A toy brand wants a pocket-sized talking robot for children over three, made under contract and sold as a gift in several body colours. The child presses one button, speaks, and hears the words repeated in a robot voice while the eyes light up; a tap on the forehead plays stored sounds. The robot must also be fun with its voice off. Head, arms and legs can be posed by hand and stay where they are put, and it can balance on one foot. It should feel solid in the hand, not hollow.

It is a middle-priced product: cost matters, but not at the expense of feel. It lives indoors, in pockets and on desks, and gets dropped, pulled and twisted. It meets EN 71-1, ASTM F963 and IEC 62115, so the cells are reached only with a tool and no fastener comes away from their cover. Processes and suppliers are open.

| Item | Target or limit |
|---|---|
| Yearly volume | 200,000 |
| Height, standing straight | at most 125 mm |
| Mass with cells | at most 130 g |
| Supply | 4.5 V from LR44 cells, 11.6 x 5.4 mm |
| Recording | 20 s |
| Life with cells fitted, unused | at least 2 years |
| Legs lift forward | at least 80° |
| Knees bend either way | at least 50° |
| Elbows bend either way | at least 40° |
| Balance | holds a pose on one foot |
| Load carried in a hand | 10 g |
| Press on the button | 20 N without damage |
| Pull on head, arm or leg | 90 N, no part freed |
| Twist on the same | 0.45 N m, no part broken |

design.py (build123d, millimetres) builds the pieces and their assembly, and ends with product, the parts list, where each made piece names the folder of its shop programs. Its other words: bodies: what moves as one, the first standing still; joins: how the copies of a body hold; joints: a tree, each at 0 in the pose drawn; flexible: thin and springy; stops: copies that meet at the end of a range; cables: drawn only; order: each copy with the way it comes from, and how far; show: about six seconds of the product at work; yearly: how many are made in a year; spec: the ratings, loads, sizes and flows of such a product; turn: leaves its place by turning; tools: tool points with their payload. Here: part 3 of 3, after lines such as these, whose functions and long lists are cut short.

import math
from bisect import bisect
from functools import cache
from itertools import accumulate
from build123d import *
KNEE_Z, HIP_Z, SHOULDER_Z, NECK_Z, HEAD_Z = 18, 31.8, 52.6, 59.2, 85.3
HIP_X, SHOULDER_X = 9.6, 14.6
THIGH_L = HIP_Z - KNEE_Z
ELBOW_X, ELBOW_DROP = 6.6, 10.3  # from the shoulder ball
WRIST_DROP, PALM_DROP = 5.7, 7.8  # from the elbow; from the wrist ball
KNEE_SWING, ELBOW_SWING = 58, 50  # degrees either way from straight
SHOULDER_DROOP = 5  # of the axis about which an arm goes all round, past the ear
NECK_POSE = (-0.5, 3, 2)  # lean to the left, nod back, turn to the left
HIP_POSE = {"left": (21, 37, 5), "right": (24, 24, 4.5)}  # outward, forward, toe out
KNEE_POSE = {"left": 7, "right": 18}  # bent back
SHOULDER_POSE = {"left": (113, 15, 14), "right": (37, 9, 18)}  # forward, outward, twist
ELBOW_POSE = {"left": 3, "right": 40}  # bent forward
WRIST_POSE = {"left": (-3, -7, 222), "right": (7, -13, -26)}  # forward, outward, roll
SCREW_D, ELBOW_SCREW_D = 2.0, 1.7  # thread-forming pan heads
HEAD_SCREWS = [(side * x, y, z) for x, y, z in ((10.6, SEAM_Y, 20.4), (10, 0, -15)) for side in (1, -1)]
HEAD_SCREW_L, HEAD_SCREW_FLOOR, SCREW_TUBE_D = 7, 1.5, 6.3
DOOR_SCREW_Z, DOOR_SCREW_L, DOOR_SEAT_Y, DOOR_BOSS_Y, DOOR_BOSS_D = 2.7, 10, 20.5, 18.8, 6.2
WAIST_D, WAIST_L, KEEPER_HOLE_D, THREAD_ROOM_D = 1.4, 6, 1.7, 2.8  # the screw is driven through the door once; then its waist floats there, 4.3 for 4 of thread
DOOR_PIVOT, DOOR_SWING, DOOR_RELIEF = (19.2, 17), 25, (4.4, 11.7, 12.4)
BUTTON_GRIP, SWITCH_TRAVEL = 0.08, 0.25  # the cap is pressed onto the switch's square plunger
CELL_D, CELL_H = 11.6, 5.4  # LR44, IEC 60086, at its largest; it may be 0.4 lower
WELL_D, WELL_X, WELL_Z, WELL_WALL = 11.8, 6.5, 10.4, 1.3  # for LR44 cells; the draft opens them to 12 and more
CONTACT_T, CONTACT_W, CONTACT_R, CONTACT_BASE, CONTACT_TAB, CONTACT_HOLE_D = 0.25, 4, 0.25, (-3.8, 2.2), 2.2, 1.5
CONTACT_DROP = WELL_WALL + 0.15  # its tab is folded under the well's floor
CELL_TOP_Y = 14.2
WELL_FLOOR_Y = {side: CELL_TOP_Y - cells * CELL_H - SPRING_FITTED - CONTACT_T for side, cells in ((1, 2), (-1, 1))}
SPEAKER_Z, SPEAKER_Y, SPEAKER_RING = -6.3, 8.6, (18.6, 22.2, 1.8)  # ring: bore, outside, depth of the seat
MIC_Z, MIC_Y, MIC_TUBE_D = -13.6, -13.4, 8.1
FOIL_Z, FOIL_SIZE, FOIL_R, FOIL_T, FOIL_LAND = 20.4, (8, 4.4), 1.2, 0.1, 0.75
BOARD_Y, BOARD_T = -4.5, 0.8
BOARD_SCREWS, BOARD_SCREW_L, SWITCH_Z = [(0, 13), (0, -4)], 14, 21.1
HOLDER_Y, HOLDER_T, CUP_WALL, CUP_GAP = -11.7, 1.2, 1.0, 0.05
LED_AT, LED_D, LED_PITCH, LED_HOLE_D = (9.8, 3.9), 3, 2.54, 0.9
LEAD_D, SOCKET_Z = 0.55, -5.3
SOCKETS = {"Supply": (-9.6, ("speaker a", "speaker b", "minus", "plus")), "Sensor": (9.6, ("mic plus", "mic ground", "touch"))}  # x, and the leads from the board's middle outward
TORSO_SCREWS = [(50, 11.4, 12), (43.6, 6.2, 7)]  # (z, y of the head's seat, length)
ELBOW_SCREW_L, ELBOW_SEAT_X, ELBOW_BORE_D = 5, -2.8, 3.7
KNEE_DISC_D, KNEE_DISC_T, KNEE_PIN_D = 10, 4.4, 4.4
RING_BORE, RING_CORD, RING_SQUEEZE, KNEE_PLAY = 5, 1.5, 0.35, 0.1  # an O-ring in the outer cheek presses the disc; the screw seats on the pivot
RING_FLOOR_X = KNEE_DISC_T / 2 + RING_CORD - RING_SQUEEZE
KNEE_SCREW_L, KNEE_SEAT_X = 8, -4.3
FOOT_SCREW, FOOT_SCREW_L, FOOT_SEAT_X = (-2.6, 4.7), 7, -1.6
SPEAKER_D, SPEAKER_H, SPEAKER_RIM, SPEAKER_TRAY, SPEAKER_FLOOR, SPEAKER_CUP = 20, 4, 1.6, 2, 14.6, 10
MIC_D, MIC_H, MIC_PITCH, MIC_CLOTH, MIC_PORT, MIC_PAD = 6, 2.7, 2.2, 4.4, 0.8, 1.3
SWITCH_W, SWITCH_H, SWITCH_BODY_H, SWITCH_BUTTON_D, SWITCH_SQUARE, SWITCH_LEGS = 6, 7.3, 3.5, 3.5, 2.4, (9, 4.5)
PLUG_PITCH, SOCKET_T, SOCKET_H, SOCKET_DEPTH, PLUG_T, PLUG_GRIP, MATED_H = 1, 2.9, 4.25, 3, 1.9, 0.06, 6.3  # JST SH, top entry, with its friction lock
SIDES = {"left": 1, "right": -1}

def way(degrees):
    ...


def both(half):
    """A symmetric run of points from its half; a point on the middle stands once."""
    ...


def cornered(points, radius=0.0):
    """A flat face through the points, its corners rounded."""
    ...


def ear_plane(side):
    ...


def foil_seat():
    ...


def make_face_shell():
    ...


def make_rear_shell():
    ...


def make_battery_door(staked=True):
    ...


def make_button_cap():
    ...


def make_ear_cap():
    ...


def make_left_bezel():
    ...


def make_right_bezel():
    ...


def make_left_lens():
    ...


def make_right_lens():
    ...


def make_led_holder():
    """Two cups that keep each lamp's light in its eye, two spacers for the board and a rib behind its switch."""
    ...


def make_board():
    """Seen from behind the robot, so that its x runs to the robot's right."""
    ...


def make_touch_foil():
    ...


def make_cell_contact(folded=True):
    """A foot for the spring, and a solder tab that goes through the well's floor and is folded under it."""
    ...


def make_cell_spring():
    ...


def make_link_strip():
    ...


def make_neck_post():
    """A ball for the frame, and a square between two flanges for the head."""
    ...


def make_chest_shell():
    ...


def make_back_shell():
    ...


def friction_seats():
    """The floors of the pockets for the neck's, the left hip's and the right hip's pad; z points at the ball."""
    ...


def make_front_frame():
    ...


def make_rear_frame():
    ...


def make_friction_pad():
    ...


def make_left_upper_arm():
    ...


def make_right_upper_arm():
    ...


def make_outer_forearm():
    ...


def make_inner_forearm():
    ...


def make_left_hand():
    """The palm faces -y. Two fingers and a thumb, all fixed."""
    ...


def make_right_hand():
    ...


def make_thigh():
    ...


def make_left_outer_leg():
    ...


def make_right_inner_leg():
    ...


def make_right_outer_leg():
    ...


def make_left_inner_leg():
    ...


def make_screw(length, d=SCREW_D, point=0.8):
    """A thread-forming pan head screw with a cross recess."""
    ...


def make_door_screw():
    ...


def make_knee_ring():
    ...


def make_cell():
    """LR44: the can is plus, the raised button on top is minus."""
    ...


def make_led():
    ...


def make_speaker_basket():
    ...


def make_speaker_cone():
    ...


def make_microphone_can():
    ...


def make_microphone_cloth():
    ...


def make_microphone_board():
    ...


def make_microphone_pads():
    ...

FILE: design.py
def make_switch_body():
    with BuildPart() as body:
        Box(SWITCH_W, SWITCH_W, SWITCH_BODY_H, align=(Align.CENTER, Align.CENTER, Align.MIN))
        with GridLocations(0, SWITCH_LEGS[1], 1, 2):
            Box(SWITCH_LEGS[0], 0.7, 0.3, align=(Align.CENTER, Align.CENTER, Align.MIN))
        with Locations((0, 0, SWITCH_BODY_H - 0.8 - SWITCH_TRAVEL)):
            Cylinder(SWITCH_BUTTON_D / 2 + 0.1, 2, align=(Align.CENTER, Align.CENTER, Align.MIN), mode=Mode.SUBTRACT)
    return body.part


def make_switch_button():
    with BuildPart() as button:
        with Locations((0, 0, SWITCH_BODY_H - 0.8)):
            Cylinder(SWITCH_BUTTON_D / 2, 1.6, align=(Align.CENTER, Align.CENTER, Align.MIN))
            Box(SWITCH_SQUARE, SWITCH_SQUARE, SWITCH_H - SWITCH_BODY_H + 0.8, align=(Align.CENTER, Align.CENTER, Align.MIN))
        chamfer(button.faces().sort_by(Axis.Z)[-1].edges(), 0.15)
    return button.part


def plug_nose(ways, grip=0.0):
    """The part of a plug that enters its socket; the cut corners key it."""
    half = ((ways + 0.8) * PLUG_PITCH + grip) / 2
    return Solid.extrude(cornered([(x, y, SOCKET_H - SOCKET_DEPTH) for x, y in both([(half - 0.5, -PLUG_T / 2), (half, 0.5 - PLUG_T / 2), (half, PLUG_T / 2)])]), (0, 0, SOCKET_DEPTH))


def make_socket(ways):
    with BuildPart() as socket:
        Box((ways + 2) * PLUG_PITCH, SOCKET_T, SOCKET_H, align=(Align.CENTER, Align.CENTER, Align.MIN))
        with Locations((0, SOCKET_T / 2, 0)), GridLocations(PLUG_PITCH, 0, ways, 1):  # solder tails
            Box(0.2, 0.7, 0.2, align=(Align.CENTER, Align.MIN, Align.MIN))
        add(plug_nose(ways), mode=Mode.SUBTRACT)
    return socket.part


def make_plug(ways):
    with BuildPart() as plug:
        add(plug_nose(ways, PLUG_GRIP))
        with Locations((0, 0, SOCKET_H)):
            Box((ways + 1) * PLUG_PITCH, SOCKET_T - 0.1, MATED_H - SOCKET_H, align=(Align.CENTER, Align.CENTER, Align.MIN))
    return plug.part



def facing(at, up, right=None):
    return Plane(at, x_dir=right, z_dir=up).location


def hip_frame(name):
    s, (out, forward, toe) = SIDES[name], HIP_POSE[name]
    return Pos(s * HIP_X, 0, HIP_Z) * Rot(Y=-s * out) * Rot(X=-forward) * Rot(Z=s * toe)


def knee_frame(name):
    return Pos(0, 0, -THIGH_L) * Rot(X=KNEE_POSE[name]) * Pos(0, 0, -KNEE_Z)


def limb_turn(s, forward, out, roll):
    return Rot(-forward, -s * out, s * roll)


TORSO_AT = (hip_frame("right") * knee_frame("right")).inverse()
THIGH_AT = {name: TORSO_AT * hip_frame(name) for name in SIDES}
LEG_AT = {name: THIGH_AT[name] * knee_frame(name) for name in SIDES}
ARM_AT = {name: TORSO_AT * Pos(s * SHOULDER_X, 0, SHOULDER_Z) * limb_turn(s, *SHOULDER_POSE[name]) for name, s in SIDES.items()}
ELBOW_AT = {name: ARM_AT[name] * Pos(s * ELBOW_X, 0, -ELBOW_DROP) * Rot(X=-ELBOW_POSE[name]) for name, s in SIDES.items()}
FOREARM_AT = {name: ELBOW_AT[name] * Rot(Z=90 - 90 * s) for name, s in SIDES.items()}
HAND_AT = {name: ELBOW_AT[name] * Pos(0, 0, -WRIST_DROP) * limb_turn(s, *WRIST_POSE[name]) for name, s in SIDES.items()}
NECK_AT = TORSO_AT * Pos(0, 0, NECK_Z) * Rot(Y=NECK_POSE[0]) * Rot(X=-NECK_POSE[1]) * Rot(Z=NECK_POSE[2])
HEAD_AT = NECK_AT * Pos(0, 0, HEAD_Z - NECK_Z)
BACK, FRONT = (0, 1, 0), (0, -1, 0)
BOARD_AT = HEAD_AT * facing((0, BOARD_Y, 0), BACK, (-1, 0, 0))
SWITCH_AT = BOARD_AT * Pos(0, SWITCH_Z, BOARD_T)
MIC_AT = HEAD_AT * facing((0, MIC_Y + MIC_H, MIC_Z), FRONT, (1, 0, 0))
SPEAKER_AT = HEAD_AT * facing((0, SPEAKER_Y, SPEAKER_Z), BACK, (-1, 0, 0))
SOCKET_AT = {name: BOARD_AT * Pos(-x, SOCKET_Z, BOARD_T) for name, (x, _) in SOCKETS.items()}
WAYS = {name: len(leads) for name, (_, leads) in SOCKETS.items()}

if __name__ == "__main__":
    screws = {length: make_screw(length) for length in {HEAD_SCREW_L, BOARD_SCREW_L, KNEE_SCREW_L, FOOT_SCREW_L, *(length for *_, length in TORSO_SCREWS)}}
    ear_cap, thigh, outer_forearm, inner_forearm = make_ear_cap(), make_thigh(), make_outer_forearm(), make_inner_forearm()
    pad, knee_ring = make_friction_pad(), make_knee_ring()
    cell, contact, spring, led, elbow_screw = make_cell(), make_cell_contact(), make_cell_spring(), make_led(), make_screw(ELBOW_SCREW_L, ELBOW_SCREW_D)
    assembly = Compound(children=[
        LEG_AT["right"] * make_right_outer_leg(),  # Right outer leg-1
        LEG_AT["right"] * make_right_inner_leg(),  # Right inner leg-1
        LEG_AT["left"] * make_left_outer_leg(),  # Left outer leg-1
        LEG_AT["left"] * make_left_inner_leg(),  # Left inner leg-1
        *[LEG_AT[name] * facing((s * KNEE_SEAT_X, 0, KNEE_Z), (-s, 0, 0)) * screws[KNEE_SCREW_L] for name, s in SIDES.items()],  # Knee screw
        *[LEG_AT[name] * facing((s * FOOT_SEAT_X, *FOOT_SCREW), (-s, 0, 0)) * screws[FOOT_SCREW_L] for name, s in SIDES.items()],  # Foot screw
        *[LEG_AT[name] * facing((s * (RING_FLOOR_X + KNEE_DISC_T / 2) / 2, 0, KNEE_Z), (s, 0, 0)) * knee_ring for name, s in SIDES.items()],  # Knee ring
        *[THIGH_AT[name] * thigh for name in SIDES],  # Thigh
        TORSO_AT * make_chest_shell(),  # Chest shell-1
        TORSO_AT * make_back_shell(),  # Back shell-1
        TORSO_AT * make_front_frame(),  # Front frame-1
        TORSO_AT * make_rear_frame(),  # Rear frame-1
        *[TORSO_AT * floor.location * pad for floor in friction_seats()],  # Friction pad
        TORSO_AT * facing((0, TORSO_SCREWS[0][1], TORSO_SCREWS[0][0]), BACK) * screws[TORSO_SCREWS[0][2]],  # Backpack screw-1
        TORSO_AT * facing((0, TORSO_SCREWS[1][1], TORSO_SCREWS[1][0]), BACK) * screws[TORSO_SCREWS[1][2]],  # Waist screw-1
        ARM_AT["left"] * make_left_upper_arm(),  # Left upper arm-1
        ARM_AT["right"] * make_right_upper_arm(),  # Right upper arm-1
        *[FOREARM_AT[name] * outer_forearm for name in SIDES],  # Outer forearm
        *[FOREARM_AT[name] * inner_forearm for name in SIDES],  # Inner forearm
        *[FOREARM_AT[name] * facing((ELBOW_SEAT_X, 0, 0), (-1, 0, 0)) * elbow_screw for name in SIDES],  # Elbow screw
        HAND_AT["left"] * make_left_hand(),  # Left hand-1
        HAND_AT["right"] * make_right_hand(),  # Right hand-1
        NECK_AT * make_neck_post(),  # Neck post-1
        HEAD_AT * make_face_shell(),  # Face shell-1
        HEAD_AT * make_rear_shell(),  # Rear shell-1
        *[HEAD_AT * facing((x, y + HEAD_SCREW_FLOOR, z), BACK) * screws[HEAD_SCREW_L] for x, y, z in HEAD_SCREWS],  # Head screw
        *[HEAD_AT * ear_plane(s).location * ear_cap for s in SIDES.values()],  # Ear cap
        HEAD_AT * make_left_bezel(),  # Left bezel-1
        HEAD_AT * make_right_bezel(),  # Right bezel-1
        HEAD_AT * make_left_lens(),  # Left lens-1
        HEAD_AT * make_right_lens(),  # Right lens-1
        HEAD_AT * make_led_holder(),  # LED holder-1
        *[HEAD_AT * facing((s * LED_AT[0], HOLDER_Y + HOLDER_T + 1, LED_AT[1]), FRONT, (1, 0, 0)) * led for s in SIDES.values()],  # Eye LED
        BOARD_AT * make_board(),  # Voice board-1
        *[BOARD_AT * Pos(x, z, BOARD_T) * screws[BOARD_SCREW_L] for x, z in BOARD_SCREWS],  # Board screw
        SWITCH_AT * make_switch_body(),  # Switch body-1
        SWITCH_AT * make_switch_button(),  # Switch button-1
        HEAD_AT * make_button_cap(),  # Button cap-1
        SOCKET_AT["Supply"] * make_socket(WAYS["Supply"]),  # Supply socket-1
        SOCKET_AT["Supply"] * make_plug(WAYS["Supply"]),  # Supply plug-1
        SOCKET_AT["Sensor"] * make_socket(WAYS["Sensor"]),  # Sensor socket-1
        SOCKET_AT["Sensor"] * make_plug(WAYS["Sensor"]),  # Sensor plug-1
        MIC_AT * make_microphone_can(),  # Microphone can-1
        MIC_AT * make_microphone_cloth(),  # Microphone cloth-1
        MIC_AT * make_microphone_board(),  # Microphone board-1
        MIC_AT * make_microphone_pads(),  # Microphone pads-1
        HEAD_AT * foil_seat().location * make_touch_foil(),  # Touch foil-1
        SPEAKER_AT * make_speaker_basket(),  # Speaker basket-1
        SPEAKER_AT * make_speaker_cone(),  # Speaker cone-1
        *[HEAD_AT * facing((s * WELL_X, y, WELL_Z), BACK, (-1, 0, 0)) * contact for s, y in WELL_FLOOR_Y.items()],  # Cell contact
        *[HEAD_AT * facing((s * WELL_X, y + CONTACT_T, WELL_Z), BACK) * spring for s, y in WELL_FLOOR_Y.items()],  # Cell spring
        *[HEAD_AT * facing((WELL_X, CELL_TOP_Y - k * CELL_H, WELL_Z), FRONT) * cell for k in range(2)],  # Cell
        HEAD_AT * facing((-WELL_X, CELL_TOP_Y - CELL_H, WELL_Z), BACK) * cell,  # Cell-3
        HEAD_AT * make_battery_door(),  # Battery door-1
        HEAD_AT * facing((0, CELL_TOP_Y, WELL_Z), BACK, (-1, 0, 0)) * make_link_strip(),  # Link strip-1
        HEAD_AT * facing((0, DOOR_SEAT_Y, DOOR_SCREW_Z), BACK) * make_door_screw(),  # Door screw-1
    ])


# ---------------------------------------------------------------- the product

def spot(frame, point=(0, 0, 0)):
    return [round(v, 4) for v in (frame * Pos(point)).position]


def heading(frame, direction):
    return [round(v, 5) for v in (frame * Pos(direction)).position - frame.position]


def made(name, material, finish, **more):
    return {name: {"folder": name.lower().replace(" ", "_"), "material": material, "finish": finish, **more}}


def tapping(length, finish="nickel", d=SCREW_D):
    return {"bought": f"TAPPING {d:g}x{length}", "finish": finish}


def ball_joint(name, on, moves, frame, axis, tilt, lean, turn, holds_by, **more):
    return {"name": name, "type": "ball", "on": on, "moves": moves, "at": spot(frame), "axis": heading(frame, axis), "range": {"tilt": tilt, "lean": lean, "turn": turn}, "holds_by": holds_by, **more}


def hinge(name, on, moves, frame, axis, swing, bent, holds_by, **more):
    return {"name": name, "type": "hinge", "on": on, "moves": moves, "at": spot(frame), "axis": heading(frame, axis), "range": [-swing - bent, swing - bent], "holds_by": holds_by, **more}


def shoulder(name, tilt, lean, after):
    c, s = way(SHOULDER_DROOP)
    return ball_joint(f"{name} shoulder", "torso", f"{name} upper arm", TORSO_AT * Pos(SIDES[name] * SHOULDER_X, 0, SHOULDER_Z), (-c, 0, SIDES[name] * s),
                      tilt, lean, ALL_ROUND, [f"{name.title()} upper arm-1", "Front frame-1"], after=after)


def elbow(name, **more):
    return hinge(f"{name} elbow", f"{name} upper arm", f"{name} forearm", ELBOW_AT[name], (-1, 0, 0), ELBOW_SWING, ELBOW_POSE[name], [f"{name.title()} upper arm-1", f"Inner forearm-{COPY[name]}"], **more)


def wrist(name, tilt, lean):
    return ball_joint(f"{name} wrist", f"{name} forearm", f"{name} hand", HAND_AT[name], (0, 0, 1), tilt, lean, ALL_ROUND, [f"{name.title()} hand-1", f"Inner forearm-{COPY[name]}"])


def lead(colour, name, *points):
    """A 30 AWG lead in the head, through (point, direction) pairs and into its way of a plug."""
    x, leads = next(socket for socket in SOCKETS.values() if name in socket[1])
    end = ((x + math.copysign(PLUG_PITCH, x) * (leads.index(name) - (len(leads) - 1) / 2), BOARD_Y + BOARD_T + MATED_H, SOCKET_Z), FRONT)
    return {"d": LEAD_D, "finish": f"{colour} plastic", "through": [["head", spot(HEAD_AT, at), heading(HEAD_AT, Vector(along).normalized())] for at, along in (*points, end)]}


def put(copies, frame, side, travel):
    return {"put": copies, "from": heading(frame, side), "travel": travel}


def arm_steps(name):
    k, frame = COPY[name], FOREARM_AT[name]
    return {"group": f"{name} arm", "steps": [{"put": [f"Outer forearm-{k}"]}, *(put([copy], frame, (-1, 0, 0), 16) for copy in (
        f"{name.title()} upper arm-1", f"{name.title()} hand-1", f"Inner forearm-{k}", f"Elbow screw-{k}"))]}


def leg_steps(name):
    k, inward = COPY[name], (-SIDES[name], 0, 0)
    return {"group": f"{name} leg", "steps": [{"put": [f"{name.title()} outer leg-1"]}, *(put(copies, LEG_AT[name], inward, 16) for copies in (
        [f"Knee ring-{k}"], [f"Thigh-{k}"], [f"{name.title()} inner leg-1"], [f"Knee screw-{k}", f"Foot screw-{k}"]))]}


WHITE, BLACK, TURQUOISE = "#ececee plastic", "#141416 plastic", "#10cfcb paint"
COPY = {"left": 1, "right": 2}
MICROPHONE = [f"Microphone {part}-1" for part in ("can", "cloth", "board", "pads")]
HEAD_COPIES = ["Neck post-1", "Face shell-1", "Rear shell-1", *(f"Head screw-{k}" for k in range(1, 5)), "Ear cap-1", "Ear cap-2", "Left bezel-1", "Right bezel-1", "Left lens-1", "Right lens-1",
               "LED holder-1", "Eye LED-1", "Eye LED-2", "Voice board-1", "Board screw-1", "Board screw-2", "Switch body-1", *MICROPHONE, "Touch foil-1", "Speaker basket-1", "Speaker cone-1",
               "Cell contact-1", "Cell contact-2", "Cell spring-1", "Cell spring-2", "Cell-1", "Cell-2", "Cell-3", "Battery door-1", "Link strip-1", "Door screw-1",
               *(f"{name} {part}-1" for name in SOCKETS for part in ("socket", "plug"))]
PADS = [f"Friction pad-{k}" for k in (1, 2, 3)]
ALL_ROUND = [-180, 180]
TAB_Z, TAB_Y = WELL_Z + CONTACT_BASE[0] + CONTACT_TAB / 2, {side: y - CONTACT_DROP - CONTACT_T for side, y in WELL_FLOOR_Y.items()}
PAD_Y, PAD_Z = SPEAKER_Y - SPEAKER_TRAY - 1.1, SPEAKER_Z - (SPEAKER_FLOOR + SPEAKER_CUP) / 4

product = {
    "name": "Talk-back robot",
    "yearly": 200000,
    "pieces": {
        **{k: v for side in ("Left", "Right") for k, v in {
            **made(f"{side} outer leg", "zinc", TURQUOISE), **made(f"{side} inner leg", "zinc", TURQUOISE),
            **made(f"{side} upper arm", "PA6-GF30", BLACK), **made(f"{side} hand", "PVC", BLACK),
            **made(f"{side} bezel", "ABS", "#a9abb0 paint"), **made(f"{side} lens", "PC", "#18d24a plastic")}.items()},
        **made("Chest shell", "zinc", TURQUOISE), **made("Back shell", "zinc", TURQUOISE),
        **made("Front frame", "acetal (POM)", WHITE), **made("Rear frame", "acetal (POM)", WHITE),
        **made("Thigh", "PA6-GF30", BLACK), **made("Outer forearm", "acetal (POM)", WHITE), **made("Inner forearm", "acetal (POM)", WHITE),
        **made("Neck post", "PA6-GF30", WHITE), **made("Face shell", "ABS", WHITE), **made("Rear shell", "ABS", WHITE),
        **made("Battery door", "ABS", WHITE, set=True), **made("Button cap", "ABS", WHITE), **made("Ear cap", "ABS", TURQUOISE),
        **made("LED holder", "ABS", WHITE), **made("Voice board", "FR4", "green"), **made("Touch foil", "copper", "copper"),
        **made("Cell contact", "steel DC01", "nickel", set=True), **made("Cell spring", "spring steel", "nickel"), **made("Link strip", "steel DC01", "nickel"),
        **made("Friction pad", "rubber NBR", "black rubber"),
        "Knee screw": tapping(KNEE_SCREW_L), "Foot screw": tapping(FOOT_SCREW_L, "blackened steel"), "Elbow screw": tapping(ELBOW_SCREW_L, d=ELBOW_SCREW_D),
        "Backpack screw": tapping(TORSO_SCREWS[0][2]), "Waist screw": tapping(TORSO_SCREWS[1][2], "blackened steel"),
        "Head screw": tapping(HEAD_SCREW_L), "Board screw": tapping(BOARD_SCREW_L),
        "Door screw": {"bought": f"captive thread-forming pan head screw {SCREW_D:g} x {DOOR_SCREW_L}, waist {WAIST_D} x {WAIST_L}", "material": "steel", "finish": "nickel", "grams": 0.25,
                       "threads": [{"male": True, "d": SCREW_D, "pitch": -0.9, "from": [0, 0, -WAIST_L], "to": [0, 0, -DOOR_SCREW_L]}]},
        "Knee ring": {"bought": f"ORING {RING_BORE}x{RING_CORD}"},
        **{f"{name} socket": {"bought": f"socket JST BM0{ways}B-SRSS-TB, {ways} ways, 1 A", "material": "pa6", "finish": "ivory plastic", "grams": 0.02 * ways} for name, ways in WAYS.items()},
        **{f"{name} plug": {"bought": f"plug JST SHR-0{ways}V-S, {ways} ways, 1 A", "material": "pbt", "finish": "white plastic", "grams": 0.018 * ways} for name, ways in WAYS.items()},
        "Cell": {"bought": "alkaline button cell LR44, 1.5 V, 0.15 Ah", "material": "steel", "finish": "nickel", "grams": 1.95},
        "Eye LED": {"bought": "LED lamp 3 mm, green, 2.2 V 20 mA", "material": "epoxy", "finish": "#30ff60 plastic", "grams": 0.1},
        **{f"Microphone {part}": {"bought": "electret microphone capsule 6 x 2.7, solder pads, -42 dB", "material": material, "finish": finish, "grams": grams} for part, material, finish, grams in (
            ("can", "aluminium", "aluminium", 0.16), ("cloth", "polyester cloth", "black", 0.001), ("board", "glass epoxy board", "green", 0.084), ("pads", "tinned copper", "tin", 0.004))},
        "Speaker basket": {"bought": "small loudspeaker 20 x 4, 32 ohm, 0.5 W", "material": "zinc steel", "finish": "zinc steel", "grams": 2.45},
        "Speaker cone": {"bought": "small loudspeaker 20 x 4, 32 ohm, 0.5 W", "material": "polyester film", "finish": "black", "grams": 0.08, "flexible": True},
        "Switch body": {"bought": "tactile switch 6 x 6 x 7.3, square plunger, surface mount, 1.6 N", "material": "pa6", "finish": "black plastic", "grams": 0.25},
        "Switch button": {"bought": "tactile switch 6 x 6 x 7.3, square plunger, surface mount, 1.6 N", "material": "pom", "finish": "grey plastic", "grams": 0.046},
    },
    "bodies": {
        **{f"{name} leg": [f"{name.title()} outer leg-1", f"{name.title()} inner leg-1", f"Knee screw-{COPY[name]}", f"Foot screw-{COPY[name]}", f"Knee ring-{COPY[name]}"] for name in ("right", "left")},
        **{f"{name} thigh": [f"Thigh-{k}"] for name, k in COPY.items()},
        "torso": ["Chest shell-1", "Back shell-1", "Front frame-1", "Rear frame-1", *PADS, "Backpack screw-1", "Waist screw-1"],
        **{f"{name} upper arm": [f"{name.title()} upper arm-1"] for name in SIDES},
        **{f"{name} forearm": [f"Outer forearm-{k}", f"Inner forearm-{k}", f"Elbow screw-{k}"] for name, k in COPY.items()},
        **{f"{name} hand": [f"{name.title()} hand-1"] for name in SIDES},
        "head": HEAD_COPIES,
        "button": ["Button cap-1", "Switch button-1"],
    },
    # The cell contacts are plain plates, held by their folded tabs; the coil springs on them do the pressing.
    "joins": [
        *([f"{side} bezel-1", "Face shell-1", "glue"] for side in ("Left", "Right")), *([f"{side} lens-1", "Face shell-1", "glue"] for side in ("Left", "Right")),
        ["Touch foil-1", "Face shell-1", "glue"], ["Microphone can-1", "Face shell-1", "glue"], ["Speaker basket-1", "Rear shell-1", "glue"],
        *([f"Cell spring-{k}", f"Cell contact-{k}", "solder"] for k in (1, 2)), ["Link strip-1", "Battery door-1", "stake"],
        *([copy, "Voice board-1", "solder"] for copy in ("Switch body-1", "Eye LED-1", "Eye LED-2", "Supply socket-1", "Sensor socket-1")),
        *([f"{name} plug-1", f"{name} socket-1", "press"] for name in SOCKETS), ["Button cap-1", "Switch button-1", "press"],
        *(["Neck post-1", shell, "press"] for shell in ("Face shell-1", "Rear shell-1")), ["Front frame-1", "Rear frame-1", "snap"],
    ],
    # Eleven joints, all set by hand; the robot has no motor. Rubber pads (80 Shore A) press on the balls of neck and hips, and O-rings on the knees' discs.
    # The elbow screws squeeze elbows and wrists, and the two torso screws the frame's sockets, through ribs in the shells. It is picked up to pose the leg that it stands on.
    "joints": [
        hinge("right knee", "right leg", "right thigh", LEG_AT["right"] * Pos(0, 0, KNEE_Z), (-1, 0, 0), KNEE_SWING, KNEE_POSE["right"], ["Knee ring-2", "Thigh-2"], lifted=True),
        ball_joint("right hip", "right thigh", "torso", THIGH_AT["right"], (1, 0, 0), [-180, 8], [-42, 3], [-39, 90 - HIP_POSE["right"][1]], [PADS[2], "Thigh-2"], lifted=True),
        ball_joint("left hip", "torso", "left thigh", THIGH_AT["left"], (-1, 0, 0), [-9, 172], [-38, 6], [-56, 90 - HIP_POSE["left"][1]], [PADS[1], "Thigh-1"]),
        hinge("left knee", "left thigh", "left leg", LEG_AT["left"] * Pos(0, 0, KNEE_Z), (1, 0, 0), KNEE_SWING, KNEE_POSE["left"], ["Knee ring-1", "Thigh-1"]),
        ball_joint("neck", "torso", "head", NECK_AT, (0, 0, 1), [-13, 10], [-10, 9], ALL_ROUND, [PADS[0], "Neck post-1"]),
        shoulder("left", [-11, 27], [-8, 43], {"left wrist.turn": 45, "neck.lean": 6, "left hip.turn": -30}), elbow("left"), wrist("left", [-21, 9], [-12, 18]),
        shoulder("right", [-41, 8], [-21, 18], {"right wrist.turn": -125, "right wrist.tilt": 12, "right elbow": -32, "neck.lean": -8}), elbow("right", after={"right shoulder.turn": 30}), wrist("right", [-3, 20], [-25, 3]),
        {"name": "press", "type": "slide", "on": "head", "moves": "button", "at": spot(SWITCH_AT), "axis": heading(HEAD_AT, FRONT), "range": [0, SWITCH_TRAVEL]},
    ],
    "stops": [
        *({"joint": f"{name} knee", "at": end * KNEE_SWING - KNEE_POSE[name], "between": [f"Thigh-{k}", f"{name.title()} outer leg-1"]} for name, k in COPY.items() for end in (1, -1)),
        *({"joint": f"{name} elbow", "at": end * ELBOW_SWING - ELBOW_POSE[name], "between": [f"{name.title()} upper arm-1", f"Outer forearm-{k}"]} for name, k in COPY.items() for end in (1, -1)),
        {"joint": "press", "at": SWITCH_TRAVEL, "between": ["Switch button-1", "Switch body-1"]},
    ],
    "tools": [{"on": f"{name.title()} hand-1", "at": spot(HAND_AT[name], (0, -2, -PALM_DROP)), "payload_kg": 0.01} for name in SIDES],

    # Rails: 4.5 V from three LR44 cells in series, through a MOSFET against reversed cells, in peaks of 70 mA, for the bridge amplifier, the eyes and the regulator;
    # 2.5 V, 8 mA, from the regulator, for the voice chip and its memory: it holds with cells of 1.3 V and 8 ohm at full volume.
    # The chip switches amplifier, eyes, microphone and touch chip off after the third press or a time-out, and sleeps at 6 uA until the button wakes it.
    # Supply plug: cells (red and black) and speaker (yellow pair, on the amplifier); its leads are soldered to the open rear shell, and long enough to plug in with the shells side by side.
    # Sensor plug: microphone (white and blue, on the microphone input) and touch foil (green, on the touch chip). The eyes and the mode switch stand on the board. No lead crosses a joint.
    "cables": [
        lead("red", "plus", ((-WELL_X - CONTACT_W / 2, TAB_Y[-1], TAB_Z), (-1, 0, 0)), ((-12.5, 2.4, 11), (0, -0.4, 1)), ((-8.5, 1, 14.5), (1, 0, 0)), ((-4.5, 1, 10), (0, 0, -1)), ((-9, 1, 3.5), (-1, 0, -0.5)),
             ((-13.5, 2.4, -1.5), (-0.2, 0.8, -0.5))),
        lead("black", "minus", ((WELL_X + CONTACT_W / 2, TAB_Y[1], TAB_Z), (1, 0, 0)), ((13.5, -1.2, 3.5), (0, 0.2, -1)), ((9, 1.5, 0.5), (-1, 0.2, 0)), ((-4, 1.5, 2), (-1, 0, 0)), ((-9.5, 3.4, -0.5), (-0.3, 0.8, -0.5))),
        lead("yellow", "speaker a", ((1, PAD_Y, PAD_Z), FRONT), ((4, 1.5, -9.5), (0.6, -0.2, 1)), ((5, 0.5, -5), (0, 0, 1)), ((0, 0.5, -0.8), (-1, 0, 0)), ((-6, 2.6, -1.4), (-0.4, 1, -0.3))),
        lead("yellow", "speaker b", ((-1, PAD_Y, PAD_Z), FRONT), ((3, 0.5, -10), (0.8, -0.2, 0.8)), ((6, -0.5, -5), (0, 0, 1)), ((0, -0.4, 0.2), (-1, 0, 0)), ((-7.4, 2.6, -0.8), (-0.4, 1, -0.3))),
        lead("white", "mic plus", ((-MIC_PITCH / 2, MIC_Y + MIC_H + 0.2, MIC_Z), BACK), ((3, -3, -12), (0.7, 1, 0.3)), ((6.8, 2.8, -9.6), (0.2, 1, 0.2))),
        lead("blue", "mic ground", ((MIC_PITCH / 2, MIC_Y + MIC_H + 0.2, MIC_Z), BACK), ((5, -3.4, -12), (0.7, 1, 0.3)), ((8.6, 2.8, -9.9), (0.2, 1, 0.2))),
        lead("green", "touch", (foil_seat().from_local_coords((2, 0, FOIL_T)), foil_seat().z_dir), ((6, -9.5, 17), (0.6, 1, -0.3)), ((13, -7.5, 7), (0.1, 0, -1)), ((13, -7.5, -5.5), (0, 0, -1)), ((12.6, -3.5, -9.8), BACK), ((11.4, 2.8, -9.8), BACK)),
    ],
    "order": [
        {"group": "board", "steps": [{"put": ["Voice board-1"]}, put(["Switch body-1", "Switch button-1"], HEAD_AT, BACK, 10), put(["Supply socket-1", "Sensor socket-1"], HEAD_AT, BACK, 10), put(["Eye LED-1", "Eye LED-2"], HEAD_AT, FRONT, 12)]},
        *({"group": f"contact {k}", "steps": [{"put": [f"Cell contact-{k}"]}, put([f"Cell spring-{k}"], HEAD_AT, BACK, 5)]} for k in (1, 2)),
        {"group": "rear shell", "steps": [{"put": ["Rear shell-1"]}, *(put([f"@contact {k}"], HEAD_AT, BACK, 30) for k in (1, 2)), put(["Speaker basket-1", "Speaker cone-1"], HEAD_AT, FRONT, 25)]},
        {"group": "door", "steps": [{"put": ["Battery door-1"]}, put(["Link strip-1"], HEAD_AT, FRONT, 8)]},
        {"group": "head", "steps": [
            {"put": ["Face shell-1"]}, put(["Left bezel-1", "Right bezel-1"], HEAD_AT, FRONT, 20), put(["Left lens-1", "Right lens-1"], HEAD_AT, BACK, 32), put(["Touch foil-1"], HEAD_AT, BACK, 25), put(MICROPHONE, HEAD_AT, BACK, 25),
            put(["LED holder-1"], HEAD_AT, BACK, 30), put(["@board"], HEAD_AT, BACK, 25), put(["Board screw-1", "Board screw-2"], HEAD_AT, BACK, 25), put(["Button cap-1", "Sensor plug-1", "Supply plug-1"], HEAD_AT, BACK, 15),
            put(["Neck post-1", "Ear cap-1", "Ear cap-2"], HEAD_AT, BACK, 25), put(["@rear shell"], HEAD_AT, BACK, 30), put([f"Head screw-{k}" for k in range(1, 5)], HEAD_AT, BACK, 36)]},
        *map(arm_steps, SIDES), *map(leg_steps, SIDES),
        {"group": "skeleton", "steps": [{"put": ["Rear frame-1"]}, put(PADS, TORSO_AT, FRONT, 12),
                                        *(put([copy], TORSO_AT, FRONT, travel) for copy, travel in (("@left leg", 45), ("@right leg", 45), ("@left arm", 45), ("@right arm", 45), ("@head", 70), ("Front frame-1", 50)))]},
        {"put": ["Chest shell-1"]}, put(["@skeleton"], TORSO_AT, BACK, 60), put(["Back shell-1"], TORSO_AT, BACK, 50), put(["Backpack screw-1", "Waist screw-1"], TORSO_AT, BACK, 30),
        put(["Cell-2", "Cell-3"], HEAD_AT, BACK, 25), put(["Cell-1"], HEAD_AT, BACK, 20),
        {**put(["@door"], HEAD_AT, BACK, 18), "turn": {"at": spot(HEAD_AT, (0, *DOOR_PIVOT)), "axis": heading(HEAD_AT, (1, 0, 0)), "angle": DOOR_SWING}}, put(["Door screw-1"], HEAD_AT, BACK, 14),
    ],
    "show": [
        {"move": {"press": SWITCH_TRAVEL}, "seconds": 0.3},
        {"move": {"press": 0}, "light": True, "seconds": 0.4},
        {"move": {"neck.turn": -35, "left shoulder.turn": -45, "left elbow": 35, "left wrist.turn": 110, "right shoulder.turn": 60, "right elbow": -45, "right wrist.turn": -90, "left hip.turn": 40, "left knee": 45}, "seconds": 1.4},
        {"move": {"neck.turn": 30, "neck.lean": 5, "right hip.turn": -12, "right knee": -12, "right hip.lean": -4, "left hip.turn": 20, "left knee": -20, "left shoulder.turn": 10, "left elbow": -30, "right elbow": 10, "right wrist.turn": 60}, "seconds": 1.4},
        {"move": {"neck.turn": -10, "neck.lean": -5, "right hip.turn": 14, "right knee": 14, "left hip.turn": -10, "left knee": 30, "left shoulder.turn": -20, "left elbow": 30, "left wrist.turn": -60, "right shoulder.turn": 20, "right elbow": -20}, "seconds": 1.3},
        {"move": {joint: 0 for joint in ("neck.turn", "neck.lean", "right hip.turn", "right hip.lean", "right knee", "left hip.turn", "left knee", *(f"{name} {axis}" for name in SIDES for axis in ("shoulder.turn", "elbow", "wrist.turn")))}, "seconds": 1.2},
    ],
    "spec": {"grams": 113, "volts": 4.5, "loads": [
        {"joint": "press", "newtons": 20}, {"joint": "neck.turn", "newton_metres": 0.05},
        *({"joint": f"{name} {joint}", "newton_metres": torque} for name in SIDES for joint, torque in (("knee", 0.45), ("hip.turn", 0.1), ("shoulder.turn", 0.05), ("elbow", 0.035), ("wrist.turn", 0.02)))]},
}
